**Drive wheel modules for a robot vacuum, right and left**

**Who and why**
- Robot makers and repair shops need a matched pair of drive wheels for a 3.5 kg vacuuming and mopping robot, for new builds and as spares.
- Volume: 300,000 pairs a year. Cost matters a great deal; this is a cheap product.

**What it must do, per wheel**
- Carry 15 N, and take 15 N sideways in a skid.
- Give 0.145 N m at 105 rpm continuously, and 0.91 N m as a short peak, in both directions.
- Climb a 15 mm door sill.
- Report travel in steps of 0.5 mm or finer, with direction.

**What it fits into** (from the wheel axle: toward the pivot, then up)
- Rolling diameter 70 mm, set by the robot's ride height.
- Hangs on a 4 mm pin at 75, -9.2 mm. Robot stops allow 24° of drop.
- Robot's spring hooks on at 67.5, 32.2 mm and pulls back with 27 N.
- Robot's lift switch has a lever near 74, 27 mm, to be pressed in the running position and released as the wheel drops.
- Six-way plug, 2 mm pitch: two wires of reversible 14.4 V motor supply, 1.5 A at most; 3.3 V and ground; two pulse inputs.

**Limits**
- One module without harness: 130 x 80 x 70 mm, the last across the robot.
- Pair: 350 g at most.
- Dust, hair and damp floors. The upper part of the wheel opening must be screened.
- A repair shop must be able to change the wheel and the motor.

**Maker**
- A plastics moulder with an assembly line for small gear units.
- Moulds should open in a straight line, without side slides.
- Line work is limited to pressing, dropping in and driving screws.

---

**What the wheel asks of the motor**

A 70 mm wheel at 105 rpm covers 0.38 m/s. On a 15 mm sill the edge lies 28.7 mm ahead of the axle (√(35² - 20²)), so lifting 15 N takes 15 x 28.7 = 0.43 N m. The 0.91 N m peak covers that twice.

The robot supplies two reversible motor wires, which points to a brushed motor. A size 370 at 14.4 V runs at 8,500 rpm unloaded, stalls at 18 mN m and draws 1.2 A, inside the 1.5 A limit. I assume 78% efficiency through the gears. The peak then needs a ratio of at least 0.91 / (0.018 x 0.78) = 64.8. Above about 69, speed at 0.145 N m falls under 105 rpm. The window is narrow, and I take 64.9.

**Fitting motor and wheel into 70 mm**

With the motor on the far side of the gearbox, wheel, gearbox, motor and encoder stack to 19.5 + 18 + 39.2 = 77 mm. That is too deep. Motor and wheel therefore stand side by side on one face of a flat gearbox, and a cover closes the other. Depth becomes 59.6 mm. The price is a long gear train, 55.7 mm from motor to axle, but the arm has to span 75 mm to the pivot anyway.

So the gearbox is the swing arm. A separate arm with a gearbox screwed to it would add a piece, its screws and one more joint between pivot and axle.

**Four meshes, not three**

A single worm stage at about half efficiency would give 0.018 x 65 x 0.5 = 0.58 N m, short of the peak. Three spur stages need about 4:1 each. At module 0.8 that makes a 48-tooth output wheel of 19.7 mm tip radius, and the box round it would hang about 12.5 mm above the floor, lower than the sill. Four stages keep the output wheel at 30 teeth and 12.5 mm radius, and the box 19.7 mm above the floor.

The meshes are 13:48 at module 0.4, 16:45 at 0.5, 12:30 at 0.7 and 12:30 at 0.8. The module grows with the torque. Pinions have a profile shift of +0.35 and wheels the same minus, or 0.1 more on the first, which thickens the small pinions' roots. The wheels run in staggered planes so that they can overlap.

The motor pinion is brass, turned and hobbed. After it come PA6, acetal, PA6 and acetal, so that no plastic runs against itself. At stall the last wheel carries 0.91 / 0.012 = 76 N on its teeth. With one tooth taking all of it I estimate 65 MPa at the root, against 70 MPa for the acetal. While the PA6 gears stay dry, this is the tightest point of the train, too close for an estimate to settle. Damp can halve the strength of PA6, and the third gear's pinion carries the same 76 N: it has to be worked out damp, and may need more width.

The three compound gears turn on fixed, hardened 2 mm pins held in both housing and cover. On the third pin, even with both tooth forces added at mid-span, 125 N x 8.7 mm / 4 over a section modulus of 0.785 mm³ gives about 350 MPa, which hardened steel carries.

**An axle on two bushes**

The axle is 3.97 mm stainless 420: headed from wire, its knurls rolled, then hardened and ground. It runs in two 4 mm oiled bronze bushes with centres 12.6 mm apart, and the tyre's middle overhangs the lower one by 10.1 mm. In a skid the weakest section is the inner end of the wheel's 3.6 mm knurl, 3.8 mm from the tyre's middle: 15 x 3.8 + 15 x 35 = 582 N mm, or 127 MPa; hardened 420 yields above 1000. From the wheel, the lower bush sees 69 N over 16 mm², 4.3 MPa; a stall adds 48 N from the gear, making 7.3, against about 10 for oiled bronze. Ball bearings would cost more for no need.

Knurls carry the torque, so the axle needs no cross holes or flats. The wheel's knurl is 3.6 mm, so it passes through the 4 mm bush at assembly. A collar below and the output gear's hub above take side thrust, with 0.3 mm of float.

**Keeping the arm straight on its pin**

The pivot bore is 4.15 mm over a bearing length of 19.9 mm, so the arm can rock 0.43° on a 4 mm pin. That is about 0.6 mm at the tread. Three ribs brace the eye to a closed skirt round the motor. The skirt clears the tread by 2.1 mm. Housing and cover are PC-ABS, moulded with drafted walls. The spring lug, the wheel screen and its ribs are part of the housing.

**A motor that goes in complete**

The pinion is 6.28 mm over its tips. The motor's pilot seat is 6.45 ±0.04 mm, so the motor enters with its pinion already pressed on, and the same seat sets the first gear centres. Two M3 screws hold it from the gear side.

**Counting travel**

A sensor on the wheel would need about 440 edges a turn for 0.5 mm. On the motor's rear shaft, an eight-pole magnet gives 8 edges a turn, or 519 a wheel turn: 220 / 519 = 0.42 mm. Two Hall latches give direction. Unlike an optical disc, they tolerate dust. Their round board carries a side-entry socket. The motor is bought with this board already soldered to its tags, at a higher price, because the line doesn't solder.

An ABS shroud encloses the encoder and fixes with one screw. It also carries the wire hook, a post for a cable tie, and the finger that works the lift switch.

**Wheel and dust**

The ABS hub is cored and ribbed. The TPE tyre is moulded round it and locked by twelve keys, which saves gluing or stretching on a separate ring. Its two rows of twenty lugs line up, so that the straight edge of a sill can enter the gaps. Half a pitch apart they would run more smoothly, but the lugs of one row would keep the edge out of the other's gaps.

Behind the wheel, a housing ring reaches into the hub, and a 3 mm felt washer squeezed to 2.7 mm hugs the axle. A stepped lip seals most of the cover's edge.

**Wires**

Six 0.9 mm wires leave the board's socket, are tied to the shroud's post and pass behind its hook. A pull ends at the tie, not at the plug. The harness slackens as the wheel drops.

**Assembly and repair**

1. Press the pinion and the magnet on the motor, which comes with its board.
2. Press the output gear on the axle, and bushes and pins into their mouldings.
3. Screw in the motor, then slide on the shroud and drive its screw.
4. Drop in the axle, grease the pins, and add gears three, one and two.
5. Close the cover with four screws.
6. Add the felt and press on the wheel, with an anvil on the axle through the cover's hole.
7. Plug in the harness and tie it.

A punch through the hub's 2 mm vent drives the wheel off. With shroud and cover removed, two screws release the motor.

**Check against the brief**

- 15 N load and skid: met for axle and bushes. The hub's grip on the axle and the sideways give of the plastic arm are to be tested; I expect about 0.7 mm of give at the tread.
- 0.145 N m at 105 rpm: met on paper at about 110 rpm, and at 105 even if the gears reach only 63%; the motor's speed under load and its heating are to be tested.
- 0.91 N m peak: not shown. 18 mN m x 64.9 x 0.78 = 0.91, with no margin, on an assumed efficiency and only at standstill. If it falls short, the motor must be stronger, within 1.5 A, and the output gear wider. Efficiency and repeated stalls, on the output gear and on damp PA6 gears, are to be tested.
- 15 mm sill: torque and clearance met. Grip is missed: without a push from the rest of the robot, the edge asks for friction of 28.7 / 20 = 1.4, and TPE seldom gives more than 1 by rubbing. The rows line up so that the flanks can hook the edge, but nothing shows yet that they carry the wheel over it. Lug depth and spacing have to be worked out on a sill, and the wheel may run less smoothly.
- Travel steps: met, 0.42 mm with direction.
- Robot interfaces: met for the 70 mm wheel, pin, spring position, plug and current. The lift switch's trip point, the lug's creep under a lasting 27 N and the harness over the 24° drop are to be tested.
- Size: met, 115 x 71 x 60 mm.
- Mass: estimated at 300 g a pair; to be weighed.
- Dust and damp: to be tested. The axle hole in the cover stays open for the press anvil. On the plug's side the shroud leaves a window onto the motor's closed can, and narrow slits beside the socket.
- Wheel opening screened: met for the top of the wheel; the end away from the pivot stays open up to about 20 mm above the axle. The buyer has to say whether it may; if not, the screen must reach lower.
- Wheel and motor change: access met; the motor is changed together with its pinion, board and magnet. The force to punch the wheel off, which the closed cover's screws carry, is to be tested.
- Straight-opening moulds: met, as every recess and hole opens along the axle.
- Line work: missed. Greasing the pins and plugging in and tying the harness come on top of pressing, dropping in and driving screws. Whether the line may take on the grease and the harness is a question to the buyer. Soldering is left to the motor's maker.
- Cost: not costed; to be done before release, for 300,000 pairs a year. Right and left need separate moulds for housing, cover and shroud; gears, hub and tyre are shared.

Release waits for lugs proven on a sill, which the model below doesn't have yet, the peak torque with its gears, the cost, and the buyer's answers on the grease, the harness and the screen.

design.py (build123d, millimetres) builds the pieces and their assembly, and ends with product, the parts list, where each made piece names the folder of its shop programs. Its other words: bodies: what moves as one, the first standing still; cables: drawn only; show: about six seconds of the product at work; stands: false if it is held, hung or bolted down; mounted: what a wall, door or bench holds; part_of: the larger machine; yearly: how many are made in a year; spec: the ratings, loads, sizes and flows of such a product; tolerances: datums, sizes and fits that matter, by piece. Part 1 of 2:

FILE: design.py
"""Drive wheel modules of a robot vacuum, right and left.

Each module is a swing arm that is also the gearbox. Its pieces are drawn in the arm's frame: origin on the wheel
axle, X toward the pivot, Y up in the robot, Z toward the cover, Z = 0 on the gearbox's wheel-side face.
"""
import functools
import math

from build123d import *


def polar(start, length, angle):
    """The point that lies at a length and an angle from another."""
    return start[0] + length * math.cos(math.radians(angle)), start[1] + length * math.sin(math.radians(angle))


HALF_SPAN = 60  # from the middle of the pair to each axle
ARM_ANGLE = 60
SWING = 24  # the arm stands in its running pose, and the wheel drops 31 mm from there to the host's lower stop
AXLE = (0, 0)
PIVOT = (75, -9.2)

# Gear train, from the wheel back to the motor: module, teeth of the pinion, teeth of the wheel; 64.9 to 1
MESH_4, MESH_3, MESH_2, MESH_1 = (0.8, 12, 30), (0.7, 12, 30), (0.5, 16, 45), (0.4, 13, 48)  # the pinion passes the motor's pilot hole
MESHES = (MESH_4, MESH_3, MESH_2, MESH_1)
MESH_ANGLES = (34.5, -12.5, 13, -8.5)  # from each shaft to the next
SHIFT = 0.35  # profile shift: plus on pinions, minus on wheels
SWELL_SHIFT = 0.1  # more minus on the first gear's wheel, whose PA6 swells toward the motor's pinion
THINNING = 0.06  # each gear's share of the backlash
PRESSURE_ANGLE = 20
ROOT_FILLET = 0.45  # on the pinions, in modules; the wheels' roots are one full round, and both run into the flanks without a corner
SHAFTS = [AXLE]
for (m, z_pinion, z_wheel), way in zip(MESHES, MESH_ANGLES):
    SHAFTS.append(polar(SHAFTS[-1], m * (z_pinion + z_wheel) / 2, way))
_, SHAFT_3, SHAFT_2, SHAFT_1, MOTOR = SHAFTS
LOW_PLANE, MID_PLANE, TOP_PLANE = (2, 7.4), (8.4, 12.4), (13.2, 15.7)  # where the wheels run, in grease
FIRST_PLANE = (4.9, 7.9)  # below the second gear's pinion
HUB_RISE, END_PLAY = 0.2, 0.15
GEAR_BORE, GEAR_HUB, GEAR_WEB = 2.12, 4.6, 1.6
GEAR_RIM = 2.7  # under the roots, in modules
PIN_D, PIN_L, PIN_POST, POST_ROOM = 2, 16, 4.2, 0.5
PIN_SEAT, PIN_SOCKET, PIN_PLAY = 1.98, 2.05, 0.25  # the light press only holds a pin upright until the cover shuts it in
SUNK_END = TOP_PLANE[0] + GEAR_WEB + HUB_RISE  # the cover's posts reach down into the two upper gears
# Each pin: its shaft, its foot, and the lower and upper end of the gear's bore on it
PINS = [
    (SHAFT_1, 1.75, FIRST_PLANE[0] - HUB_RISE, SUNK_END),
    (SHAFT_2, 1.45, 6.4, SUNK_END),
    (SHAFT_3, 0.95, 4.2, MID_PLANE[1] + HUB_RISE),
]
PINION_FOOT, PINION_L = 4.5, 4
TIP_ROOM = 0.5

# Mouldings
WALL, SIDE_WALL, RIB, INSIDE_R = 1.6, 2.0, 1.0, 0.5
DRAFT, RIB_DRAFT, PIN_DRAFT, LEAD_IN, GRIP = 1, 0.6, 0.5, 0.3, 2.9

# Gearbox: its outline at the seam, as rounds (x, y, radius) joined by tangents; a negative radius is hollow
OUTLINE = [(0, 0, 15.2), (38.6, -8.8, -3), (49, 6, 14.5), (48, 8.6, 15.8), (10, 12.2, 13)]
SEAM, COVER_TOP = 5.5, 18  # depths
LIP_H, LIP_W, LIP_INSET, LIP_PLAY = 1.2, 1.0, 1.1, 0.2  # stepped dust lip
CROWN_START, CROWN_R = 12, 85  # the cover curves down toward the wheel end
SLOPE_START, SLOPE = 45, 10  # and slopes down toward the motor end
EDGE_R = 0.5
DISC_D, DISC_H = 10.6, 0.9
SMALL_BOSS_D, SMALL_BOSS_H = 4.6, 0.5
DOME_D, DOME_FLAT, DOME_DRAFT = 9.8, 52, 30
AXLE_HOLE = 4.4

# Cover screws: place and height of the face under the head
SCREW_D, SCREW_L, SCREW_HEAD, SCREW_HEAD_H = 2.3, 8, 4.4, 1.9
TOP_SCREW, NOSE_SCREW, WALL_SCREW, BELLY_SCREW = (36.1, 20.4), (48.1, -2.9), (-0.7, 17.7), (16.4, -5.6)
COVER_SCREWS = [(TOP_SCREW, 15.6), (NOSE_SCREW, 15.3), (WALL_SCREW, 11.4), (BELLY_SCREW, 11.4)]
CUP_WEBS = {TOP_SCREW: 90, NOSE_SCREW: -95, BELLY_SCREW: -75}  # the way from a screw's cup to the wall
RECESS_D, CUP_D, CUP_FLOOR, SCREW_BOSS = 5.0, 7.4, 1.4, 4.6
BULGED_OUTLINE = [*OUTLINE, (0.4, 23.8, -2), (*WALL_SCREW, CUP_D / 2 + 0.2), (-6.8, 17.2, -2)]  # the wall swells round one screw
PILOT, CLEARANCE = 0.8, 0.3  # pilot hole as a share of the screw; clearance hole over the screw

# Motor seat and the closed skirt below it; they stand off the motor's axis toward the eye, where the shroud's post runs
SEAT, SEAT_R, SKIRT_END = (56, 7.6), 18.3, -19
SEAT_BORE_R = SEAT_R - SIDE_WALL
NOSE, NOSE_AT_SEAM = (39.4, -4.4, 2.5), (40.4, -2.4, 2.5)  # the skirt runs on toward the tyre
SKIRT = [(*SEAT, SEAT_R), NOSE]
LEDGE, LEDGE_D, LEDGE_TOP = polar(SEAT, 5.2, 58), 28.4, 4.2  # a crescent step on the lug's side
BEVEL_START, BEVEL, BEVEL_L = 71.4, 40, 5
FIFTH_SCREW, FIFTH_SEAT, FIFTH_RECESS = (61.6, -4.8), 4.9, 4.4
FIFTH_D, FIFTH_L, FIFTH_HEAD, FIFTH_HEAD_H = 1.7, 6, 3.2, 1.4
FIFTH_PAD = FIFTH_SEAT - 1.2
FLUTE_D, FLUTE_END = 5.4, 8.2  # in the cover's side, for the fifth screw's driver

# Pivot eye, for the host's 4 mm pin. Its bore is straight, so that both ends bear
EYE_D, EYE_BORE, EYE_TOP, EYE_END = 8.2, 4.15, 1.5, -19
EYE_FLUTES, EYE_FLUTE_D, EYE_FLUTE_DEPTH = 6, 1.2, 0.15  # drafted grease flutes between its lands free the core pins
EYE_WAIST = (EYE_TOP + EYE_END) / 2
EYE_ROOTS = [(64.5, -6.9, 2), (71, 0, 2)]
EYE_RIBS, EYE_CORNER, EYE_WEB = (1.3, 1.8), 0.6, -4  # outer and middle ribs, the radius at their roots, and the floor between them

# Spring lug
LUG, LUG_D, LUG_BORE, LUG_TOP, LUG_END = (67.5, 32.2), 4.8, 2, 0.8, -5
LUG_ROOTS = [(59.6, 23.4, 1.2), (66.2, 20.4, 1.2)]
HOOK, HOOK_D, HOOK_DIMPLE, HOOK_END = (70.7, 34.2), 3.1, 1.0, -2.2

# Fender
FENDER = [(-30.9, 21, 1.2), (-5, 11, 1.2), (28.5, 22.5, 1.5), (20.6, 29.2, 3), (-19.6, 32.6, 1.5), (-20.5, 22.2, 9.9)]
FENDER_RIM, FENDER_LOW, FENDER_FLOOR, FENDER_DISH = 5.5, 5.0, 3.0, 1.4  # heights
FENDER_STEP_R = 26.3  # outside it the floor is raised clear of the tyre
FENDER_RIBS = (13.5, 9, 4.5, -0.2, -4.9, -9.6, -14.8, -20.2, -25)
STRUT, STRUT_TOP = ((-26.2, 29.2), (-3, 19.3)), 6.5
GUARD_R, GUARD_T, GUARD_ANGLES, GUARD_END = 37.6, 2, (135, 145), -8

# Axle and its bearings
AXLE_D, AXLE_L, AXLE_TOP, AXLE_CHAMFER = 3.97, 32, 15.8, 0.3
AXLE_END = AXLE_TOP - AXLE_L
BUSH_BORE, BUSH_OD, BUSH_L = 4, 8, 4
BUSH_SEAT, BUSH_BOSS = 7.95, 10.8  # each bush is shut in between a shoulder and the axle's collar or the gear's hub
LOWER_BUSH, UPPER_BUSH = WALL - BUSH_L, 10.2
COLLAR_D, COLLAR_T, COLLAR_R = 7, 1, 0.2  # runs on the lower bush, and stops the output gear
COLLAR_TOP = WALL + COLLAR_T
AXLE_FLOAT = 0.3  # between the gear's hub and the upper bush
# Straight knurls DIN 82 RAA 0.5 carry the torque. Their crests stand 0.12 over these sizes; the wheel's passes the bush
GEAR_KNURL_D, HUB_KNURL_D, KNURL_STEP = 4.2, 3.6, 0.4
GEAR_SEAT, HUB_SEAT = 4.13, 3.55
OUTPUT_HUB, OUTPUT_TOP = 7.6, UPPER_BUSH - AXLE_FLOAT
SNOUT_END, DUST_RING = -3.8, (8.3, 9.4)
FELT_D, FELT_BORE, FELT_T, FELT_SQUEEZE = 12, 3.8, 3, 0.3

# Wheel
TYRE_D, TYRE_W, LUGS, LUG_H = 70, 18, 20, 2
WHEEL_MID = -10.5
HUB_D, HUB_W, HUB_WALL = 56, 17, 2
HUB_FACE, HUB_BACK = WHEEL_MID + HUB_W / 2, WHEEL_MID - HUB_W / 2
HUB_WELL_R, HUB_RING, HUB_BOSS_R = 10.3, (6.4, 7.5), 4  # labyrinth round the felt
HUB_WELL = SNOUT_END - FELT_T + FELT_SQUEEZE
HUB_BOSS_END, HUB_VENT = AXLE_END - WALL, 2  # the hub stops on the axle's end; a punch through the vent takes it off
HUB_RIBS, HUB_KEYS, KEY_W, KEY_H, KEY_L = 8, 12, 2, 1.4, 5  # ribs, and keys that lock the tyre
BEAD_R = (28.5, 30.4)
NOTCH_W = (4.2, 6.6)  # between two lugs, at root and tip
TREAD_TURN = {1: 6, -1: 6}  # a lug stands on the floor, not a gap

# Motor of size 370, with shafts at both ends
MOTOR_FACE, MOTOR_PAD = -1.5, 2
CAN_D, CAN_L = 24.4, 30.8
PILOT_D, PILOT_H, TAIL_BOSS_D = 6.4, 1.6, 6.2
PILOT_SEAT, PILOT_BAND = PILOT_D + 0.05, 0.04  # the seat sets the centres of the first mesh, and is held to plus or minus the band
SHAFT_D, SHAFT_KNURL_D, SHAFT_REAR = 2, 2.04, 5.5
SHAFT_FRONT = PINION_FOOT + PINION_L - MOTOR_FACE  # pinion and magnet are pressed on flush with the shaft's ends
MOTOR_HOLES, MOTOR_THREAD, MOTOR_THREAD_L, MOTOR_SCREW_L, MOTOR_SCREW_HEAD = 17, 3, 3.6, 5, 5.6
BELL_D, BELL_L, ROTOR_ROOM = 23.4, 1.5, 16  # the nylon end bell stands out of the can, and keeps the board's copper off the steel
TAG_SPAN, TAG_W, TAG_T, TAG_L, TAG_WELL = 18.3, 1.6, 0.4, 2.6, 3.6
MOTOR_TAIL = MOTOR_FACE - CAN_L

# Encoder
BOARD_D, BOARD_T, BOARD_TAB, BOARD_TAB_W, BOARD_HOLE, TAG_PLAY = 24, 1, 15.6, 17.4, 6.3, 0.3
BOARD_FACE = MOTOR_TAIL - BOARD_T
MAGNET_D, MAGNET_T = 14, 2.4  # it runs 1 mm over the Hall latches

# JST PH connectors, six ways; the plug goes in from the side, in the board's plane
WAYS, PITCH, SOCKET_PIN = 6, 2, 0.5
SOCKET_L, SOCKET_W, SOCKET_H, SOCKET_AXIS, SOCKET_TAIL = 15.9, 5.5, 6, 2.3, 2.6
SOCKET_MOUTH = 14.8  # from the motor's axis
PLUG_L, PLUG_W, PLUG_H, PLUG_OFF, PLUG_WALL, MATED_H = 13.8, 4.5, 6.85, 0.55, 0.5, 8
CONTACT_GAP = 0.46  # the sprung contacts close on the socket's pins

# Shroud, from the motor's axis: a cup over the encoder with a flange on the skirt's end
SHROUD_WALL, SHROUD_PLAY, SHROUD_BOSS, SPIGOT_L = 1.4, 0.15, 2 * FIFTH_D, 6
FLANGE_BACK = SKIRT_END - SHROUD_WALL
BOARD_PLAY, BOARD_LAP = 0.35, 0.55  # round the board, and how far a step of the cup laps over its rim
TAB_PLAY = 0.9  # more room beside tab and socket, which stand as the motor sits on its screws and the board on its tags
SHROUD_STEP, SHROUD_FLOOR = BOARD_FACE - 0.3, BOARD_FACE - SOCKET_W - 0.5
SHROUD_END = SHROUD_FLOOR - SHROUD_WALL
TIE_POST, TIE_POST_D, TIE_POST_L = (17.5, 1.9), 2.5, 5
# Its clips stand outside the skirt, on a curved wall that rises from the flange
CLIP_TOP, CLIP_DEPTH, CLIP_T_WALL = -1.3, 3, 1.1
CLIP_WALL_R, CLIP_WALL_ANGLES = (SEAT_R + 0.2, SEAT_R + 2.6), (15, 45)
CLIP_BLOCK = [(17.5, 3.2), (19.7, 3.7), (23.4, 5.8), (19.9, 13.8), (16.4, 13.1), (14, 10)]
CLIP_BOSS, CLIP_BOSS_D, CLIP_BOSS_H = (21.2, 6.6), 2.8, 0.5
CLIP_HOOK = [(22.5, 6.3), (24, 0.9), (22.3, 0.1), (22.1, -1.1), (23.9, -3.4)]  # the wires turn outward behind it
CLIP_FINGER = [(15.1, 13.1), (15.4, 14.3), (18.2, 16.7), (19.3, 19.1)]  # lets go of the lever of the host's lift switch as the wheel drops

# Harness
WIRE_D, WIRE_STEP, BOARD_FAN, HOST_FAN = 0.9, 2, 14, 17
LAY_R, LOOSE_LAY_R, LAY_TURNS = 0.92, 1.5, 1  # close up to the sleeve, loosely twisted beyond it
LAY_ANGLES = (180, 120, 240, 60, 300, 0)
WIRE_COLOURS = ("#e0c430", "#701820", "#ece8e0", "#d0581c", "#16161a", "#b01424")  # motor -, A, 3.3 V, B, ground, motor +
FLEX_L = 36  # the harness goes with the arm as far as the sleeve, and slackens over this length beyond it as the wheel drops
SLEEVE_D, SLEEVE_BORE, SLEEVE_L = 3.4, 2.9, 10
WIRE_DEPTH = 7.2
# A cable tie draws the bundle against the shroud's post, and a pull on the wires seats it on the flange
TIE_W, TIE_T, TIE_HEAD = 2.5, 1, (5, 3.6, 4.7)
BUNDLE_R = LAY_R + WIRE_D / 2
BUNDLE = (TIE_POST[0] + TIE_POST_D / 2 + BUNDLE_R, TIE_POST[1])
TIE_MID = FLANGE_BACK - TIE_HEAD[2] / 2
# From the motor's axis (x, y, z): round from the plug, up through the tie, along the skirt and outward behind the hook
RUN_IN_ARM = [(19.3, 0.2, -34.6), (20.2, 0.9, -31), (*BUNDLE, TIE_MID - TIE_W), (*BUNDLE, TIE_MID), (*BUNDLE, TIE_MID + TIE_W),
              (20.5, 1.9, -14), (21.4, 2.5, -9.4), (23.9, 6.2, -6.3)]
# The free run of each harness (x, z): up to the sleeve's middle, and from there to the plug
RUN_TO_SLEEVE = {1: [(-40, 117), (-50, 120), (-63, 120.3)], -1: [(40, 119.5), (51, 126.3), (64, 124.6)]}
RUN_TO_PLUG = {
    1: [(-75, 120), (-86, 118), (-97.5, 113), (-103, 104), (-111, 100.3), (-121, 100.5)],
    -1: [(73, 119), (77, 105), (79.5, 92), (87, 84.5), (97, 79)],
}
HOST_PLUG = {1: ((-129, WIRE_DEPTH, 97.5), (-0.75, 0, -0.66), (-0.3, 0.89, 0.34)), -1: ((108, 18, 82), (0.2, 0.98, 0), (0, 0, 1))}  # wire end, way in, row


def belt(rounds, inset=0.0):
    """The face inside a taut line round a chain of rounds (x, y, radius), taken anticlockwise."""
    rounds = [(x, y, r - inset) for x, y, r in rounds]
    pairs = list(zip(rounds, rounds[1:] + rounds[:1]))
    normals = [math.degrees(math.atan2(b[1] - a[1], b[0] - a[0]) - math.acos((a[2] - b[2]) / math.dist(a[:2], b[:2]))) for a, b in pairs]
    edges = []
    for (a, b), before, after in zip(pairs, normals, normals[1:] + normals[:1]):
        sweep = (after - before) % 360 if b[2] > 0 else -((before - after) % 360)
        edges.append(Edge.make_line(polar(a, a[2], before), polar(b, b[2], before)))
        edges.append(Edge.make_three_point_arc(*(polar(b, b[2], before + sweep * k) for k in (0, 0.5, 1))))
    return Face(Wire(edges))


def at_height(z, face):
    return face.moved(Location((0, 0, z)))


def strip(start, end, width, z=0.0):
    """The plan of a straight rib."""
    way = math.degrees(math.atan2(end[1] - start[1], end[0] - start[0]))
    corners = [polar(start, width / 2, way - 90), polar(end, width / 2, way - 90), polar(end, width / 2, way + 90), polar(start, width / 2, way + 90)]
    return Face(Wire.make_polygon([(*corner, z) for corner in corners]))


def turned(profile, at=AXLE, rounded=()):
    """A profile (r, z) revolved about the upright axis at a place; the corners listed in rounded get a fillet."""
    face = Face(Wire.make_polygon([(r, 0, z) for r, z in profile]))
    if rounded:
        face = face.fillet_2d(INSIDE_R, [face.vertices().sort_by_distance((r, 0, z))[0] for r, z in rounded])
    return Solid.revolve(face, 360, Axis.Z).moved(Location((*at[:2], 0)))


def lean(height, draft=DRAFT):
    """How far a drafted wall leans over a height."""
    return abs(height) * math.tan(math.radians(draft))


def post(at, d, root, tip, draft=DRAFT):
    """A round boss, or the pin of a hole: d across at its tip, and wider toward its root."""
    return turned([(0, root), (d / 2 + lean(tip - root, draft), root), (d / 2, tip), (0, tip)], at)


def bore(at, d, mouth, end, draft=0.0):
    """A seat with a lead-in at its mouth, d across at its end."""
    r, inward = d / 2 + lean(end - mouth, draft), math.copysign(LEAD_IN, end - mouth)
    return turned([(0, mouth), (r + LEAD_IN, mouth), (r, mouth + inward), (d / 2, end), (0, end)], at)


def drafted_seat(at, d, mouth, end):
    """A seat for a pin or bush: drafted from its lead-in down to the parallel part that grips or bears."""
    if abs(end - mouth) < GRIP + 2 * LEAD_IN:
        return bore(at, d, mouth, end)
    inward = math.copysign(1, end - mouth)
    waist = end - inward * GRIP
    r = d / 2 + lean(waist - mouth, RIB_DRAFT)
    return turned([(0, mouth), (r + LEAD_IN, mouth), (r, mouth + inward * LEAD_IN), (d / 2, waist), (d / 2, end), (0, end)], at)


def tip_radius(module, teeth, shift):
    return module * (teeth / 2 + 1 + shift)


def root_radius(module, teeth, shift):
    return module * (teeth / 2 - 1.25 + shift)


def toothed(module, teeth, shift, z):
    """The face of an involute spur gear with rounded roots and a tooth on +X."""
    alpha = math.radians(PRESSURE_ANGLE)
    base, tip, root = module * teeth / 2 * math.cos(alpha), tip_radius(module, teeth, shift), root_radius(module, teeth, shift)
    thickness = module * (math.pi / 2 + 2 * shift * math.tan(alpha)) - THINNING

    def half_angle(r):
        roll = math.acos(min(base / r, 1))
        return math.degrees(thickness / (module * teeth) + math.tan(alpha) - alpha - math.tan(roll) + roll)

    def fillet_ends(radius):
        """The circle on which a fillet meets the flank, and how far from the tooth's middle it meets the root."""
        centre = root + radius
        if math.hypot(base, radius) > centre:  # inside the base circle the flank is radial
            return math.sqrt(centre**2 - radius**2), half_angle(base) + math.degrees(math.asin(radius / centre))
        return math.hypot(base, math.sqrt(centre**2 - base**2) - radius), half_angle(centre) + math.degrees(radius / base)

    radius = ROOT_FILLET * module
    while shift < 0 and fillet_ends(radius)[1] < 180 / teeth:  # a wheel's two fillets grow until they are one
        radius += 0.001
    foot, toe = fillet_ends(radius)
    radii = [foot + (tip - foot) * k / 4 for k in range(5)]
    edges = []
    for k in range(teeth):
        def point(r, angle, tooth=k):
            return Vector(*polar(AXLE, r, 360 * tooth / teeth + angle), z)
        start, middle, end = point(foot, half_angle(foot)), point(root, 180 / teeth), point(foot, -half_angle(foot), k + 1)
        edges += [
            Edge.make_spline([point(r, -half_angle(r)) for r in radii]),
            Edge.make_three_point_arc(point(tip, -half_angle(tip)), point(tip, 0), point(tip, half_angle(tip))),
            Edge.make_spline([point(r, half_angle(r)) for r in reversed(radii)]),
        ]
        if toe < 180 / teeth:
            land = Edge.make_three_point_arc(point(root, toe), middle, point(root, -toe, k + 1))
            edges += [Edge.make_tangent_arc(land @ 0, -(land % 0), start), land, Edge.make_tangent_arc(land @ 1, land % 1, end)]
        else:
            edges.append(Edge.make_three_point_arc(start, middle, end))
    return Face(Wire(edges))


def brace_pockets(outline, eye, eye_d, z, ribs=(RIB, RIB), corner=0.0):
    """The two pockets between the three ribs that brace an eye to the motor seat."""
    with BuildSketch(Plane.XY.offset(z)) as pockets:
        add(belt(outline, ribs[0]))
        with Locations(eye):
            Circle(eye_d / 2 + 0.1, mode=Mode.SUBTRACT)
        with Locations(SEAT):
            Circle(SEAT_R + 0.1, mode=Mode.SUBTRACT)
        with Locations(LEDGE):
            Circle(LEDGE_D / 2 + 0.2, mode=Mode.SUBTRACT)
        add(strip(SEAT, eye, ribs[1]), mode=Mode.SUBTRACT)
        if corner:
            fillet(pockets.vertices(), corner)
    return pockets.sketch


def strut_y(x):
    (x0, y0), (x1, y1) = STRUT
    return y0 + (x - x0) * (y1 - y0) / (x1 - x0)


def fender():
    """The ribbed plate that screens the wheel opening; it is part of the housing."""
    with BuildPart() as plate:
        extrude(belt(FENDER), amount=FENDER_RIM, taper=DRAFT)
        with BuildPart(mode=Mode.SUBTRACT):
            extrude(at_height(FENDER_DISH, belt(FENDER, RIB + 0.1)), amount=FENDER_RIM, taper=-RIB_DRAFT)
            add(turned([(FENDER_STEP_R, 0), (2 * GUARD_R, 0), (2 * GUARD_R, FENDER_FLOOR), (FENDER_STEP_R, FENDER_FLOOR)]), mode=Mode.SUBTRACT)
        # The rim is lower behind the strut and ahead of the first rib
        with BuildSketch(Plane.XY.offset(FENDER_LOW)):
            Polygon((-40, 0), (0, 0), (0, strut_y(0)), (-40, strut_y(-40)), align=None)
            with Locations((FENDER_RIBS[0], 0)):
                Rectangle(30, 40, align=Align.MIN)
        extrude(amount=FENDER_RIM, mode=Mode.SUBTRACT)
        with BuildPart(mode=Mode.PRIVATE) as ribs:
            for x in FENDER_RIBS:
                if x > FENDER_RIBS[-1]:
                    extrude(strip((x, strut_y(x)), (x, 40), RIB + 0.25, 1), amount=FENDER_RIM - 1, taper=RIB_DRAFT)
                if x < STRUT[1][0]:
                    extrude(strip((x, 0), (x, strut_y(x)), RIB + 0.22, 1), amount=FENDER_LOW - 1, taper=RIB_DRAFT)
            extrude(belt(FENDER, RIB / 2), amount=STRUT_TOP, mode=Mode.INTERSECT)
        add(ribs.part)
        extrude(strip(*STRUT, RIB + 0.3, 1), amount=STRUT_TOP - 1, taper=DRAFT)
        add(post(WALL_SCREW, CUP_D + 0.6, STRUT_TOP, SEAM), mode=Mode.SUBTRACT)
        with BuildSketch():
            add(belt(FENDER, RIB + 0.1))
            Circle(FENDER_STEP_R + FENDER_DISH, mode=Mode.SUBTRACT)
            add(belt(OUTLINE, -0.3), mode=Mode.SUBTRACT)
        extrude(amount=FENDER_FLOOR - FENDER_DISH, mode=Mode.SUBTRACT)
        # Guard beside the tread
        extrude(at_height(FENDER_FLOOR - 1, belt([(*polar(AXLE, GUARD_R, way), GUARD_T / 2) for way in GUARD_ANGLES])), amount=GUARD_END - FENDER_FLOOR + 1, taper=RIB_DRAFT)
    return plate.part


def lip_plan(inset, gap):
    """The outline round the dust lip, which stops short of the screw that stands in the wall."""
    with BuildSketch(Plane.XY.offset(SEAM)) as plan:
        add(belt(OUTLINE, inset))
        with Locations(WALL_SCREW):
            Circle(CUP_D / 2 + gap, mode=Mode.SUBTRACT)
    return plan.sketch


@functools.cache
def make_right_housing():
    motor_screws = [(MOTOR[0], MOTOR[1] + side * MOTOR_HOLES / 2) for side in (-1, 1)]
    eye_brace = [(*PIVOT, EYE_D / 2 - 0.1), EYE_ROOTS[1], EYE_ROOTS[0]]
    lug_brace = [(*LUG, LUG_D / 2 - 0.1), *LUG_ROOTS]
    with BuildPart() as housing:
        # Gearbox tray, motor seat and fender
        extrude(belt(BULGED_OUTLINE, -lean(SEAM)), amount=SEAM, taper=DRAFT)
        loft([belt(SKIRT), at_height(SEAM, belt([SKIRT[0], NOSE_AT_SEAM], lean(SEAM)))], ruled=True)
        add(post(LEDGE, LEDGE_D, 0, LEDGE_TOP))
        with BuildSketch(Plane.XZ):
            Polygon((BEVEL_START, SEAM), polar((BEVEL_START, SEAM), BEVEL_L, -BEVEL), (BEVEL_START + BEVEL_L, SEAM), align=None)
        extrude(amount=2 * SEAT_R, both=True, mode=Mode.SUBTRACT)
        add(fender())
        extrude(belt(SKIRT), amount=SKIRT_END, taper=RIB_DRAFT)

        # Pivot eye
        extrude(belt(eye_brace), amount=EYE_END + 0.5, taper=RIB_DRAFT)
        add(turned([(0, EYE_END), (EYE_D / 2 - lean(EYE_END, RIB_DRAFT), EYE_END), (EYE_D / 2, 0), (EYE_D / 2, EYE_TOP - LEAD_IN), (EYE_D / 2 - LEAD_IN, EYE_TOP), (0, EYE_TOP)], PIVOT))
        extrude(brace_pockets(eye_brace, PIVOT, EYE_D, 0, EYE_RIBS, EYE_CORNER), amount=EYE_WEB, taper=RIB_DRAFT, mode=Mode.SUBTRACT)
        under_web = brace_pockets(eye_brace, PIVOT, EYE_D, EYE_WEB - WALL, [rib + 2 * lean(EYE_END, RIB_DRAFT) for rib in EYE_RIBS], EYE_CORNER)
        extrude(under_web, amount=EYE_END - EYE_WEB + WALL, taper=-RIB_DRAFT, mode=Mode.SUBTRACT)
        flutes = [polar(PIVOT, (EYE_BORE - EYE_FLUTE_D) / 2 + EYE_FLUTE_DEPTH, 360 * k / EYE_FLUTES) for k in range(EYE_FLUTES)]
        for mouth in (EYE_TOP, EYE_END):
            add(bore(PIVOT, EYE_BORE, mouth, EYE_WAIST), mode=Mode.SUBTRACT)
            add([post(at, EYE_FLUTE_D, mouth, EYE_WAIST, RIB_DRAFT) for at in flutes], mode=Mode.SUBTRACT)

        # Spring lug
        extrude(belt(lug_brace), amount=LUG_END, taper=DRAFT)
        add(turned([(0, LUG_END), (LUG_D / 2 - lean(LUG_END), LUG_END), (LUG_D / 2, 0), (LUG_D / 2, LUG_TOP), (0, LUG_TOP)], LUG))
        with BuildSketch(Plane.XY.offset(HOOK_END)):
            add(belt([(*LUG, HOOK_D / 2), (*HOOK, HOOK_D / 2)]))
        extrude(amount=LUG_TOP - HOOK_END)
        extrude(brace_pockets(lug_brace, LUG, LUG_D, 0), amount=LUG_END + WALL, taper=DRAFT, mode=Mode.SUBTRACT)
        add([post(LUG, LUG_BORE, LUG_END, LUG_TOP, PIN_DRAFT), post(HOOK, HOOK_DIMPLE, LUG_TOP, LUG_TOP - 1.5)], mode=Mode.SUBTRACT)

        # Room for the motor and the shroud
        extrude(at_height(SKIRT_END, belt(SKIRT, SIDE_WALL - lean(SKIRT_END, RIB_DRAFT))), amount=-SKIRT_END, taper=RIB_DRAFT, mode=Mode.SUBTRACT)
        with BuildPart(mode=Mode.SUBTRACT):
            add(post(SEAT, 2 * (SEAT_BORE_R - lean(FIFTH_PAD)), 0, FIFTH_PAD))
            extrude(at_height(FIFTH_PAD, belt(OUTLINE, LIP_INSET + LIP_W - WALL)), amount=-FIFTH_PAD, taper=DRAFT, mode=Mode.SUBTRACT)
            split(bisect_by=Plane((MOTOR[0] - 1.5, 0, 0), z_dir=(1, 0, -lean(1))))

        # Room for the gears, and the dust lip
        room = at_height(SEAM, belt(OUTLINE, LIP_INSET + LIP_W))
        extrude(lip_plan(LIP_INSET, 0.3), amount=LIP_H, taper=DRAFT)
        extrude(room, amount=LIP_H, taper=-DRAFT, mode=Mode.SUBTRACT)
        with BuildPart(mode=Mode.SUBTRACT) as well:
            extrude(room, amount=WALL - SEAM, taper=DRAFT)
            fillet(well.edges().group_by(Axis.Z)[0], INSIDE_R)

        # Motor pad: pilot, and two M3 screws in a well
        with BuildSketch():
            with Locations(MOTOR):
                SlotCenterToCenter(MOTOR_HOLES, MOTOR_SCREW_HEAD + 3.2, rotation=90)
        extrude(amount=MOTOR_FACE, taper=DRAFT)
        with BuildSketch(Plane.XY.offset(MOTOR_FACE + MOTOR_PAD)):
            with Locations(MOTOR):
                SlotCenterToCenter(MOTOR_HOLES, MOTOR_SCREW_HEAD + 0.3, rotation=90)
                Circle(PILOT_D / 2 + 0.6)
        extrude(amount=WALL + INSIDE_R - MOTOR_FACE - MOTOR_PAD + 0.1, taper=-DRAFT, mode=Mode.SUBTRACT)
        add(bore(MOTOR, PILOT_SEAT, MOTOR_FACE, WALL), mode=Mode.SUBTRACT)
        add([post(at, MOTOR_THREAD + 0.4, MOTOR_FACE, WALL, 0) for at in motor_screws], mode=Mode.SUBTRACT)

        # Seat of the lower bush, and the dust ring that reaches into the hub
        add(post(AXLE, BUSH_BOSS, 0, SNOUT_END))
        inner, outer = DUST_RING
        add(turned([(inner - lean(SNOUT_END), 0), (inner, SNOUT_END), (outer, SNOUT_END), (outer + lean(SNOUT_END), 0)]))
        add([drafted_seat(AXLE, BUSH_SEAT, WALL, LOWER_BUSH), post(AXLE, AXLE_HOLE, LOWER_BUSH, SNOUT_END, 0)], mode=Mode.SUBTRACT)

        # Posts for the gear pins
        for at, foot, low, _ in PINS:
            add(post(at, PIN_POST, WALL, low - END_PLAY))
            add(drafted_seat(at, PIN_SEAT, low - END_PLAY, foot), mode=Mode.SUBTRACT)

        # Bosses for the cover screws, cored from below where they are tall
        extrude(strip(TOP_SCREW, polar(TOP_SCREW, 3.4, CUP_WEBS[TOP_SCREW]), SCREW_BOSS - 1, WALL), amount=SEAM - WALL, taper=DRAFT)
        for at, seat in COVER_SCREWS:
            floor = seat - SCREW_L - 0.8
            add(post(at, SCREW_BOSS, WALL, seat - CUP_FLOOR, RIB_DRAFT))
            add(bore(at, PILOT * SCREW_D - 0.1, seat - CUP_FLOOR, floor, PIN_DRAFT), mode=Mode.SUBTRACT)
            if floor > 2 * WALL:
                add(post(at, PILOT * SCREW_D, 0, floor - WALL), mode=Mode.SUBTRACT)
        add([post(FIFTH_SCREW, FIFTH_RECESS, SEAM, FIFTH_SEAT), post(FIFTH_SCREW, FIFTH_D + CLEARANCE, SEAM, FIFTH_PAD, 0)], mode=Mode.SUBTRACT)
    return housing.part


def make_left_housing():
    return mirror(make_right_housing(), Plane.XZ)


def cover_height(x):
    """The height of the cover's face."""
    if x < CROWN_START:
        return COVER_TOP - CROWN_R + math.sqrt(CROWN_R**2 - (x - CROWN_START) ** 2)
    return COVER_TOP - lean(max(x - SLOPE_START, 0), SLOPE)


def under_roof(depth):
    """All that lies a depth below the cover's face."""
    with BuildPart() as below:
        with BuildSketch(Plane.XZ) as side:
            with BuildLine():
                tail, crown, start, knee, nose = ((x, cover_height(x) - depth) for x in (-20, 0, CROWN_START, SLOPE_START, 70))
                ThreePointArc(tail, crown, start)
                Polyline(start, knee, nose, (nose[0], 0), (tail[0], 0), tail)
            make_face()
            fillet(side.vertices().sort_by_distance((*knee, 0))[0], 25 - depth)
        extrude(amount=40, both=True)
    return below.part


def roof_edges(part):
    """The edges round a part's curved top."""
    roof = [face for face in part.faces() if face.normal_at().Z > 0.5]
    return [edge for face in roof for edge in face.edges() if sum(edge in other.edges() for other in roof) == 1]


@functools.cache
def make_right_cover():
    height = COVER_TOP - SEAM + 1
    dome_top = cover_height(DOME_FLAT)
    with BuildPart() as room:
        extrude(at_height(SEAM, belt(OUTLINE, WALL)), amount=height, taper=DRAFT)
        add(under_roof(WALL), mode=Mode.INTERSECT)
        fillet(roof_edges(room.part), INSIDE_R)
        add(post(WALL_SCREW, CUP_D - 0.2, COVER_TOP, SEAM), mode=Mode.SUBTRACT)
        extrude(lip_plan(LIP_INSET - LIP_PLAY, 0.1), amount=LIP_H + 2 * LIP_PLAY)
        for at, seat in COVER_SCREWS:
            if at in CUP_WEBS:
                cup = belt([(*at, CUP_D / 2 + 0.1), (*polar(at, 4, CUP_WEBS[at]), CUP_D / 2 - 1)])
                extrude(at_height(COVER_TOP, cup), amount=seat - CUP_FLOOR - COVER_TOP, taper=DRAFT, mode=Mode.SUBTRACT)
        add(post(SHAFT_1, 2 * (tip_radius(*MESH_2[:2], SHIFT) + TIP_ROOM), SEAM, COVER_TOP - WALL + 0.2))
        add(post(AXLE, BUSH_BOSS, COVER_TOP, UPPER_BUSH), mode=Mode.SUBTRACT)
        add([post(at, PIN_POST, COVER_TOP, high + END_PLAY) for at, _, _, high in PINS], mode=Mode.SUBTRACT)
    with BuildPart() as cover:
        extrude(at_height(SEAM, belt(BULGED_OUTLINE)), amount=height, taper=DRAFT)
        add(under_roof(0), mode=Mode.INTERSECT)
        fillet(roof_edges(cover.part), EDGE_R)

        # Raised faces over the first two gear pins and over the pinion
        add(post(SHAFT_1, DISC_D, COVER_TOP - 1, COVER_TOP + DISC_H, 15))
        add(post(SHAFT_2, SMALL_BOSS_D, COVER_TOP - 1, COVER_TOP + SMALL_BOSS_H, 15))
        with BuildPart():
            add(post(MOTOR, DOME_D, dome_top - 1.8, dome_top, DOME_DRAFT))
            split(bisect_by=Plane.YZ.offset(DOME_FLAT - 0.2))
        add(room.part, mode=Mode.SUBTRACT)
        add(post(MOTOR, DOME_D - 2 * WALL, dome_top - 4, dome_top - WALL, 10), mode=Mode.SUBTRACT)

        # Screw recesses, the flute for the fifth screw's driver, and the axle's hole
        for at, seat in COVER_SCREWS:
            add([post(at, RECESS_D, COVER_TOP, seat), post(at, SCREW_D + CLEARANCE, seat, seat - CUP_FLOOR, 0)], mode=Mode.SUBTRACT)
        add(post(FIFTH_SCREW, FLUTE_D, COVER_TOP, FLUTE_END), mode=Mode.SUBTRACT)
        add(post(AXLE, AXLE_HOLE, COVER_TOP, UPPER_BUSH + BUSH_L), mode=Mode.SUBTRACT)

        # Sockets for the boss in the wall, the upper bush and the pins
        add(post(WALL_SCREW, SCREW_BOSS + 0.2, SEAM, dict(COVER_SCREWS)[WALL_SCREW] - CUP_FLOOR), mode=Mode.SUBTRACT)
        add(drafted_seat(AXLE, BUSH_SEAT, UPPER_BUSH, UPPER_BUSH + BUSH_L), mode=Mode.SUBTRACT)
        add([bore(at, PIN_SOCKET, high + END_PLAY, foot + PIN_L + PIN_PLAY) for at, foot, _, high in PINS], mode=Mode.SUBTRACT)
    return cover.part


def make_left_cover():
    return mirror(make_right_cover(), Plane.XZ)


def from_motor(at):
    """A place or a round of the arm's frame, from the motor's axis."""
    return (at[0] - MOTOR[0], at[1] - MOTOR[1], *at[2:])


def board_outline(grow=0.0, wider=0.0):
    """A disc with a tab for the socket; the tab may be wider on each side."""
    x, y, neck = BOARD_TAB - 1, BOARD_TAB_W / 2 + wider, 9.6 - wider
    return belt([(0, 0, BOARD_D / 2), (neck, -y - 3, -3), (x, 1 - y, 1), (x, y - 1, 1), (neck, y + 3, -3)], -grow)


def encoder_room():
    """The inside of the shroud: the way along which the board comes in, and the room behind the board."""
    way = FIFTH_SEAT - SHROUD_STEP
    with BuildPart() as room:
        extrude(-at_height(FIFTH_SEAT, board_outline(BOARD_PLAY + lean(way, RIB_DRAFT), TAB_PLAY)), amount=way, taper=RIB_DRAFT)
        extrude(-at_height(SHROUD_STEP, board_outline(-BOARD_LAP, TAB_PLAY)), amount=SHROUD_STEP - SHROUD_FLOOR, taper=DRAFT)
    return room.part


def plug_side():
    """Where the cup is cut away behind its flange: the plug goes in here, and the motor's can gives off its heat."""
    with BuildPart() as side:
        with BuildSketch(Plane.XZ):
            foot = SOCKET_MOUTH + lean(FLANGE_BACK - SHROUD_END)
            Polygon((SOCKET_MOUTH, SHROUD_END), (SEAT_R + 5, SHROUD_END), (SEAT_R + 5, FLANGE_BACK), (foot, FLANGE_BACK), align=None)
        extrude(amount=SEAT_R, both=True)
    return side.part


def skirt_room():
    """The room that the shroud's curved wall leaves for the housing's skirt."""
    return post(from_motor(SEAT), 2 * CLIP_WALL_R[0], CLIP_TOP + CLIP_BOSS_H, SKIRT_END, RIB_DRAFT)


def shroud_clips():
    """The block, hook and finger, on their curved wall."""
    seat, outer, height = from_motor(SEAT), CLIP_WALL_R[1], CLIP_TOP - FLANGE_BACK
    with BuildPart() as clips:
        with BuildSketch(Plane.XY.offset(CLIP_TOP)):
            Polygon(seat, *(polar(seat, 2 * outer, way) for way in CLIP_WALL_ANGLES), align=None)
        extrude(amount=-height, taper=DRAFT)
        add(post(seat, 2 * (outer - lean(height, RIB_DRAFT)), CLIP_TOP, FLANGE_BACK, RIB_DRAFT), mode=Mode.INTERSECT)
        with BuildSketch(Plane.XY.offset(CLIP_TOP)) as plan:
            Polygon(*CLIP_BLOCK, align=None)
            fillet(plan.vertices().sort_by(Axis.Y)[-1], 1.5)
            for line in (CLIP_HOOK, CLIP_FINGER):
                for a, b in zip(line, line[1:]):
                    add(strip(a, b, CLIP_T_WALL))
                with Locations(line):
                    Circle(CLIP_T_WALL / 2)
        extrude(amount=-CLIP_DEPTH)
        add(post(CLIP_BOSS, CLIP_BOSS_D, CLIP_TOP, CLIP_TOP + CLIP_BOSS_H, 15))
        add([post(CLIP_BOSS, HOOK_DIMPLE, CLIP_TOP + CLIP_BOSS_H, CLIP_TOP - 1), skirt_room()], mode=Mode.SUBTRACT)
    return clips.part


@functools.cache
def make_right_shroud():
    """A cup that slides over the motor and shuts the encoder in; it carries the clips. Drawn about the motor's axis."""
    screw, skirt, shoulder = from_motor(FIFTH_SCREW), [from_motor(r) for r in SKIRT], SHROUD_STEP - SHROUD_WALL
    outside = BOARD_PLAY + SHROUD_WALL + lean(SKIRT_END - shoulder, RIB_DRAFT)
    spigot = at_height(SKIRT_END, belt(skirt, SIDE_WALL - lean(SKIRT_END, RIB_DRAFT) + SHROUD_PLAY))
    with BuildPart() as shroud:
        # Cup
        extrude(-at_height(SKIRT_END, board_outline(outside, TAB_PLAY)), amount=SKIRT_END - shoulder, taper=RIB_DRAFT)
        extrude(-at_height(shoulder, board_outline(SHROUD_WALL - BOARD_LAP, TAB_PLAY)), amount=shoulder - SHROUD_END, taper=DRAFT)
        fillet(shroud.edges().group_by(Axis.Z)[0], 1)
        add(plug_side(), mode=Mode.SUBTRACT)

        # Flange, and a spigot that the skirt's nose keeps from turning; it is open where the board's tab passes
        with BuildSketch(Plane.XY.offset(SKIRT_END)):
            add([belt(skirt, lean(SKIRT_END, RIB_DRAFT)), board_outline(outside + 0.2, TAB_PLAY)])
        extrude(amount=-SHROUD_WALL)
        with BuildPart() as ring:
            extrude(spigot, amount=SPIGOT_L, taper=DRAFT)
            chamfer(ring.edges().group_by(Axis.Z)[-1], LEAD_IN)
            with BuildSketch(Plane.XY.offset(SKIRT_END)):
                add(spigot)
                offset(amount=-SHROUD_WALL)
                with Locations((SEAT_R, 0)):
                    Rectangle(SEAT_R, BOARD_TAB_W + 2 * TAB_PLAY + 4 * BOARD_PLAY)
            extrude(amount=SPIGOT_L, taper=-DRAFT, mode=Mode.SUBTRACT)
        add(shroud_clips())

        # Posts for the fifth screw and for the cable tie
        add([post(screw, SHROUD_BOSS, SKIRT_END, FIFTH_PAD, PIN_DRAFT), post(TIE_POST, TIE_POST_D - 0.06, FLANGE_BACK, FLANGE_BACK - TIE_POST_L, RIB_DRAFT)])
        add([encoder_room(), bore(screw, PILOT * FIFTH_D, FIFTH_PAD, FIFTH_SEAT - FIFTH_L - 0.6, PIN_DRAFT)], mode=Mode.SUBTRACT)
    return shroud.part


def make_left_shroud():
    return mirror(make_right_shroud(), Plane.XZ)


def wheel_shift(mesh):
    return -SHIFT - SWELL_SHIFT if mesh == MESH_1 else -SHIFT


def rim_radius(mesh):
    """Inside a gear wheel's rim."""
    return root_radius(mesh[0], mesh[2], wheel_shift(mesh)) - GEAR_RIM * mesh[0]


def dish(mesh, hub_d, face, floor):
    """The recess between a gear wheel's hub and its rim."""
    rim, side = rim_radius(mesh), lean(face - floor, 5)
    corners = [(rim - side, floor), (hub_d / 2 + side, floor)]
    return turned([(hub_d / 2, face), (rim, face), *corners], rounded=corners)


def compound_gear(wheel_mesh, plane, pinion_mesh, pinion_end, ends):
    """A wheel and a pinion in one, free on its pin; the wheel is dished on the side away from the pinion."""
    joint, back = sorted(plane, key=lambda z: abs(z - pinion_end))
    with BuildPart() as gear:
        extrude(toothed(wheel_mesh[0], wheel_mesh[2], wheel_shift(wheel_mesh), plane[0]), amount=plane[1] - plane[0])
        extrude(toothed(*pinion_mesh[:2], SHIFT, joint), amount=pinion_end - joint)
        add(dish(wheel_mesh, GEAR_HUB, back, joint + math.copysign(GEAR_WEB, back - joint)), mode=Mode.SUBTRACT)
        add(post(AXLE, GEAR_HUB, *ends, 0))
        for face, end in zip(sorted((back, pinion_end)), ends):
            if min(back, pinion_end) < end < max(back, pinion_end):  # the pin's post reaches into this end
                add(post(AXLE, PIN_POST + POST_ROOM + (face == back), face, end), mode=Mode.SUBTRACT)
        add([bore(AXLE, GEAR_BORE, ends[0], sum(ends) / 2), bore(AXLE, GEAR_BORE, ends[1], sum(ends) / 2)], mode=Mode.SUBTRACT)
    return gear.part


def make_first_gear():
    return compound_gear(MESH_1, FIRST_PLANE, MESH_2, TOP_PLANE[1], PINS[0][2:])


def make_second_gear():
    return compound_gear(MESH_2, TOP_PLANE, MESH_3, MID_PLANE[0], PINS[1][2:])


def make_third_gear():
    return compound_gear(MESH_3, MID_PLANE, MESH_4, LOW_PLANE[0] + END_PLAY, PINS[2][2:])


def make_output_gear():  # pressed on the axle's knurl, down to its collar
    low, high = LOW_PLANE
    with BuildPart() as gear:
        extrude(toothed(MESH_4[0], MESH_4[2], -SHIFT, low), amount=high - low)
        add([dish(MESH_4, OUTPUT_HUB, face, (low + high + side * SIDE_WALL) / 2) for face, side in ((low, -1), (high, 1))], mode=Mode.SUBTRACT)
        add(post(AXLE, OUTPUT_HUB + 1, low, COLLAR_TOP), mode=Mode.SUBTRACT)
        add(post(AXLE, OUTPUT_HUB - 2 * lean(OUTPUT_TOP - high), high, OUTPUT_TOP))
        add(bore(AXLE, GEAR_SEAT, COLLAR_TOP, OUTPUT_TOP), mode=Mode.SUBTRACT)
    return gear.part


def make_pinion():
    with BuildPart() as pinion:
        extrude(toothed(*MESH_1[:2], SHIFT, 0), amount=PINION_L)
        add(bore(AXLE, SHAFT_D, 0, PINION_L), mode=Mode.SUBTRACT)
    return pinion.part


def axle_profile(journal_d):
    """From the wheel's end up: the hub's knurl, the lower journal, the collar, the gear's knurl and the upper journal."""
    r, hub, gear, collar, c, e = journal_d / 2, HUB_KNURL_D / 2, GEAR_KNURL_D / 2, COLLAR_D / 2, AXLE_CHAMFER, COLLAR_R
    return [
        (0, AXLE_END), (hub - c, AXLE_END), (hub, AXLE_END + 2 * c), (hub, HUB_WELL - KNURL_STEP / 2), (r, HUB_WELL + KNURL_STEP),
        (r, WALL), (collar - e, WALL), (collar, WALL + e), (collar, COLLAR_TOP - e), (collar - e, COLLAR_TOP), (gear, COLLAR_TOP),
        (gear, OUTPUT_TOP - KNURL_STEP), (r, OUTPUT_TOP), (r, AXLE_TOP - c), (AXLE_D / 2 - c, AXLE_TOP), (0, AXLE_TOP),
    ]


def make_axle():
    with BuildPart() as axle:
        add(turned(axle_profile(AXLE_D)))
        roots = [edge for edge in axle.edges().filter_by(GeomType.CIRCLE).filter_by_position(Axis.Z, WALL - 0.1, COLLAR_TOP + 0.1) if edge.radius < COLLAR_D / 3]
        fillet(roots, COLLAR_R)
    return axle.part


def hub_rim():
    """The hub's outside, with the keys that lock the tyre."""
    r = HUB_D / 2
    with BuildPart() as rim:
        add(turned([(0, HUB_FACE), (r, HUB_FACE), (r + lean(HUB_W / 2), WHEEL_MID), (r, HUB_BACK), (0, HUB_BACK)]))
        with BuildSketch(Plane.XY.offset(WHEEL_MID)):
            with PolarLocations(r, HUB_KEYS):
                Rectangle(2 * KEY_H, KEY_W)
        extrude(amount=KEY_L / 2, both=True, taper=2 * DRAFT)
    return rim.part

def make_hub():
    rim_r, web, floor = HUB_D / 2 - HUB_WALL, HUB_FACE - HUB_WALL, HUB_WELL - HUB_WALL
    step_r, ring_top = HUB_WELL_R + HUB_WALL, HUB_FACE - 0.2
    with BuildPart() as hub:
        add(hub_rim())
        # Cored and ribbed from the back
        mouth = [(HUB_BOSS_R - lean(HUB_BOSS_END - floor), HUB_BOSS_END), (0, HUB_BOSS_END), (0, HUB_BACK), (rim_r + lean(HUB_BACK - web), HUB_BACK)]
        corners = [(rim_r, web), (step_r + 0.2, web), (step_r, floor), (HUB_BOSS_R, floor)]
        add(turned(mouth + corners, rounded=corners), mode=Mode.SUBTRACT)
        for k in range(HUB_RIBS):
            way = k * 360 / HUB_RIBS
            extrude(strip(polar(AXLE, HUB_BOSS_R - 1, way), polar(AXLE, rim_r + 0.8, way), RIB + 0.3, web), amount=HUB_BOSS_END - web, taper=RIB_DRAFT)
        add(turned([
            (0, HUB_FACE), (HUB_WELL_R + 0.1, HUB_FACE), (HUB_WELL_R, HUB_WELL), (HUB_RING[1] + 0.1, HUB_WELL), (HUB_RING[1], ring_top),
            (HUB_RING[0], ring_top), (HUB_RING[0] - 0.1, HUB_WELL), (0, HUB_WELL),
        ]), mode=Mode.SUBTRACT)
        # Seat for the axle's knurl, and its vent
        add([bore(AXLE, HUB_SEAT, HUB_WELL, AXLE_END), post(AXLE, HUB_VENT, HUB_BOSS_END, AXLE_END)], mode=Mode.SUBTRACT)
    return hub.part


def make_tyre():
    r, half = TYRE_D / 2, TYRE_W / 2
    side = [(HUB_D / 2 - 1, HUB_W / 2 - 0.5), (BEAD_R[0] - 0.2, HUB_W / 2 - 0.5), (BEAD_R[0], half - 0.2), (BEAD_R[0] + 0.3, half), (BEAD_R[1] - 0.3, half),
            (BEAD_R[1], half - 0.4), (r - LUG_H, half - 0.6), (r - 0.5, half - 0.9), (r - 0.1, half - 1.5)]
    with BuildPart() as tyre:
        add(turned([*((x, WHEEL_MID + z) for x, z in side), (r, WHEEL_MID), *((x, WHEEL_MID - z) for x, z in reversed(side))]))
        # Two rows of lugs in line, so that a sill's edge can enter the gaps; these run into each other in the middle
        for row in (1, -1):
            with BuildSketch(Plane.XY.offset(WHEEL_MID + row * half)):
                with PolarLocations(r - LUG_H - 0.15, LUGS):
                    Polygon((0, -NOTCH_W[0] / 2), (LUG_H + 0.5, -NOTCH_W[1] / 2), (LUG_H + 0.5, NOTCH_W[1] / 2), (0, NOTCH_W[0] / 2), align=None)
            extrude(amount=-row * (half + 0.5), taper=DRAFT, mode=Mode.SUBTRACT)
        add(hub_rim(), mode=Mode.SUBTRACT)
    return tyre.part


def ring(outer, inner, height):
    with BuildPart() as part:
        with BuildSketch():
            Circle(outer / 2)
            Circle(inner / 2, mode=Mode.SUBTRACT)
        extrude(amount=height)
    return part.part


def make_dust_washer():  # hugs the axle, and is squeezed by 10% between housing and hub
    return ring(FELT_D, FELT_BORE, FELT_T)


# Bought parts
def make_encoder_board():
    """Its parts and its socket face +Z, away from the motor"""
    with BuildPart() as board:
        with BuildSketch():
            add(board_outline())
            Circle(BOARD_HOLE / 2, mode=Mode.SUBTRACT)
            with GridLocations(0, TAG_SPAN, 1, 2):
                SlotOverall(TAG_W + 2 * TAG_PLAY, TAG_T + TAG_PLAY, mode=Mode.SUBTRACT)
        extrude(amount=BOARD_T)
    return board.part


def make_motor_can():
    with BuildPart() as can:
        Cylinder(CAN_D / 2, CAN_L - BELL_L, align=(Align.CENTER, Align.CENTER, Align.MAX))
        fillet(can.edges().sort_by(Axis.Z)[-1], 1)
        add(post(AXLE, PILOT_D, 0, PILOT_H, 0))
        add(post(AXLE, ROTOR_ROOM, -4, -CAN_L, 0), mode=Mode.SUBTRACT)  # between the magnets
        Hole(SHAFT_D / 2 + 0.03)
        with GridLocations(0, MOTOR_HOLES, 1, 2):
            Hole(MOTOR_THREAD / 2, MOTOR_THREAD_L)
    return can.part


def make_motor_end_bell():
    """It carries the rear bearing, and the brushes' two tags, each in a well that leaves room for the solder."""
    with BuildPart() as bell:
        add([post(AXLE, BELL_D, BELL_L - CAN_L, -CAN_L, 0), post(AXLE, ROTOR_ROOM, BELL_L - CAN_L, 2.5 - CAN_L, 0), post(AXLE, TAIL_BOSS_D, -CAN_L, -CAN_L - PILOT_H, 0)])
        with Locations((0, 0, 0.5 - CAN_L)), GridLocations(0, TAG_SPAN, 1, 2):
            Cylinder(TAG_WELL / 2, 0.5, align=(Align.CENTER, Align.CENTER, Align.MAX), mode=Mode.SUBTRACT)
            Box(TAG_W, TAG_T, TAG_L + 0.5, align=(Align.CENTER, Align.CENTER, Align.MAX))
        add(post(AXLE, SHAFT_D + 0.06, 0, -CAN_L - PILOT_H, 0), mode=Mode.SUBTRACT)
    return bell.part


def make_motor_rotor():
    r, knurl, end = SHAFT_D / 2, PINION_FOOT - MOTOR_FACE, -CAN_L - SHAFT_REAR
    with BuildPart() as rotor:
        add(turned([
            (0, end), (r - 0.2, end), (r, end + 0.2), (r, 2.6 - CAN_L), (2.4, 2.6 - CAN_L), (2.4, -23), (6, -22.5), (7.6, -20), (7.6, -7.5), (6, -5), (2, -4.6), (2, -4.1), (r, -4.1),
            (r, knurl), (SHAFT_KNURL_D / 2, knurl), (SHAFT_KNURL_D / 2, SHAFT_FRONT - 0.2), (r - 0.2, SHAFT_FRONT), (0, SHAFT_FRONT),
        ]))
    return rotor.part


def make_magnet_disc():
    return ring(MAGNET_D, SHAFT_D - 0.03, MAGNET_T)


def make_bush():
    with BuildPart() as bush:
        add(ring(BUSH_OD, BUSH_BORE, BUSH_L))
        chamfer(bush.edges().filter_by(GeomType.CIRCLE), 0.2)
    return bush.part


def make_gear_pin():
    with BuildPart() as pin:
        Cylinder(PIN_D / 2, PIN_L, align=(Align.CENTER, Align.CENTER, Align.MIN))
        chamfer(pin.edges().filter_by(GeomType.CIRCLE), 0.2)
    return pin.part


def pan_screw(d, length, head_d, head_h, point):
    """A pan head screw with a cross recess; point is the radius and the length of its tip."""
    with BuildPart() as screw:
        add(turned([(0, -length), (point[0], -length), (d / 2, point[1] - length), (d / 2, 0), (head_d / 2, 0), (head_d / 2, head_h), (0, head_h)]))
        fillet(screw.edges().sort_by(Axis.Z)[-1], 0.45 * head_h)
        for way in (0, 90):
            with BuildSketch(Plane.XZ.rotated((0, 0, way))):
                Polygon((-0.3 * head_d, head_h), (-0.1 * head_d, 0.3 * head_h), (0.1 * head_d, 0.3 * head_h), (0.3 * head_d, head_h), align=None)
            extrude(amount=0.13 * d, both=True, mode=Mode.SUBTRACT)
    return screw.part


def make_cover_screw():
    return pan_screw(SCREW_D, SCREW_L, SCREW_HEAD, SCREW_HEAD_H, (0.25, 0.8 * SCREW_D))


def make_shroud_screw():
    return pan_screw(FIFTH_D, FIFTH_L, FIFTH_HEAD, FIFTH_HEAD_H, (0.15, 0.8 * FIFTH_D))


def make_motor_screw():
    return pan_screw(MOTOR_THREAD, MOTOR_SCREW_L, MOTOR_SCREW_HEAD, 2.4, (1.15, 0.35))


def plug_section(z, key):
    """The keyed section that plug and socket share, with the row of contacts on Y."""
    with BuildSketch(Plane.XY.offset(z)) as section:
        with Locations((PLUG_OFF, 0)):
            Rectangle(PLUG_W - 2 * PLUG_WALL, PLUG_L - 2 * PLUG_WALL)
            Rectangle(key, (WAYS - 1) * PITCH - 1, align=(Align.MIN, Align.CENTER))
    return section.sketch


def make_socket():
    """It opens toward +Z, and lies on the board with its -X side."""
    with BuildPart() as socket:
        with Locations((-SOCKET_AXIS, 0)):
            Box(SOCKET_W, SOCKET_L, SOCKET_H, align=(Align.MIN, Align.CENTER, Align.MIN))
        extrude(plug_section(MATED_H - PLUG_H, SOCKET_W), amount=PLUG_H, mode=Mode.SUBTRACT)
        with GridLocations(0, PITCH, 1, WAYS):
            Box(SOCKET_PIN, SOCKET_PIN, 5.2, align=(Align.CENTER, Align.CENTER, Align.MIN))
        with Locations((-SOCKET_AXIS, 0)), GridLocations(0, PITCH, 1, WAYS):  # solder tails
            Box(SOCKET_PIN, SOCKET_PIN, SOCKET_TAIL, align=(Align.MIN, Align.CENTER, Align.MAX))
    return socket.part


def make_plug():
    """The wires enter at Z = 0."""
    with BuildPart() as plug:
        extrude(plug_section(0, PLUG_W / 2), amount=-PLUG_H)
        with Locations((PLUG_OFF, 0)):
            Box(PLUG_W, PLUG_L, 1, align=(Align.CENTER, Align.CENTER, Align.MAX))
        with GridLocations(0, PITCH, 1, WAYS):
            Box(1.4, 1.4, 1.5, align=(Align.CENTER, Align.CENTER, Align.MAX), mode=Mode.SUBTRACT)
        with Locations((0, 0, -PLUG_H)), GridLocations(0, PITCH, 1, WAYS):
            Box(CONTACT_GAP, SOCKET_PIN, 4.4, align=(Align.CENTER, Align.CENTER, Align.MIN), mode=Mode.SUBTRACT)
    return plug.part


def make_sleeve():
    return ring(SLEEVE_D, SLEEVE_BORE, SLEEVE_L)


def make_cable_tie():
    """Drawn tight round the shroud's post, at the origin, and the wires, with its tail cut off."""
    held = [(0, 0, TIE_POST_D / 2), (BUNDLE[0] - TIE_POST[0], 0, BUNDLE_R)]
    with BuildPart() as tie:
        with Locations((held[1][0], BUNDLE_R)):
            Box(*TIE_HEAD, align=(Align.CENTER, Align.MIN, Align.CENTER))
        fillet(tie.edges().filter_by(Axis.Y), TIE_T)
        extrude(belt(held, -TIE_T), amount=TIE_W / 2, both=True)
        extrude(belt(held), amount=TIE_W, both=True, mode=Mode.SUBTRACT)
    return tie.part


# Places; hand is 1 for the right module and -1 for the left
HANDS = (1, -1)


def place(hand, at=AXLE, z=0.0, turn=0.0):
    """A place of the arm's frame in the product."""
    arm = Location((-hand * HALF_SPAN, 0, TYRE_D / 2), (90, 0, 90 - hand * (90 - ARM_ANGLE)))
    return arm * Location((at[0], hand * at[1], z), (0, 0, hand * turn))


def spot(hand, at, z=0.0):
    return tuple(place(hand, at, z).position)


def gear_turns(hand):
    """The angle at which each gear stands in mesh with the one before it, from the wheel back to the motor."""
    turns = [TREAD_TURN[hand]]
    for (_, z_pinion, z_wheel), way in zip(MESHES, MESH_ANGLES):
        turns.append((way + 180 + 180 / z_pinion - (turns[-1] - way) * z_wheel / z_pinion) % 360)
    return turns


def on_motor(x, y):
    """A place from the motor's axis, in the arm's frame."""
    return MOTOR[0] + x, MOTOR[1] + y


def in_socket(hand, height):
    """A place on the axis of the board's socket, from the socket's back."""
    return place(hand, on_motor(SOCKET_MOUTH - SOCKET_H + height, 0), BOARD_FACE - SOCKET_AXIS) * Rotation(0, 90, 0)


def host_plug(hand):
    end, way, row = (Vector(v) for v in HOST_PLUG[hand])
    return Plane(end, x_dir=way.cross(row), z_dir=-way).location
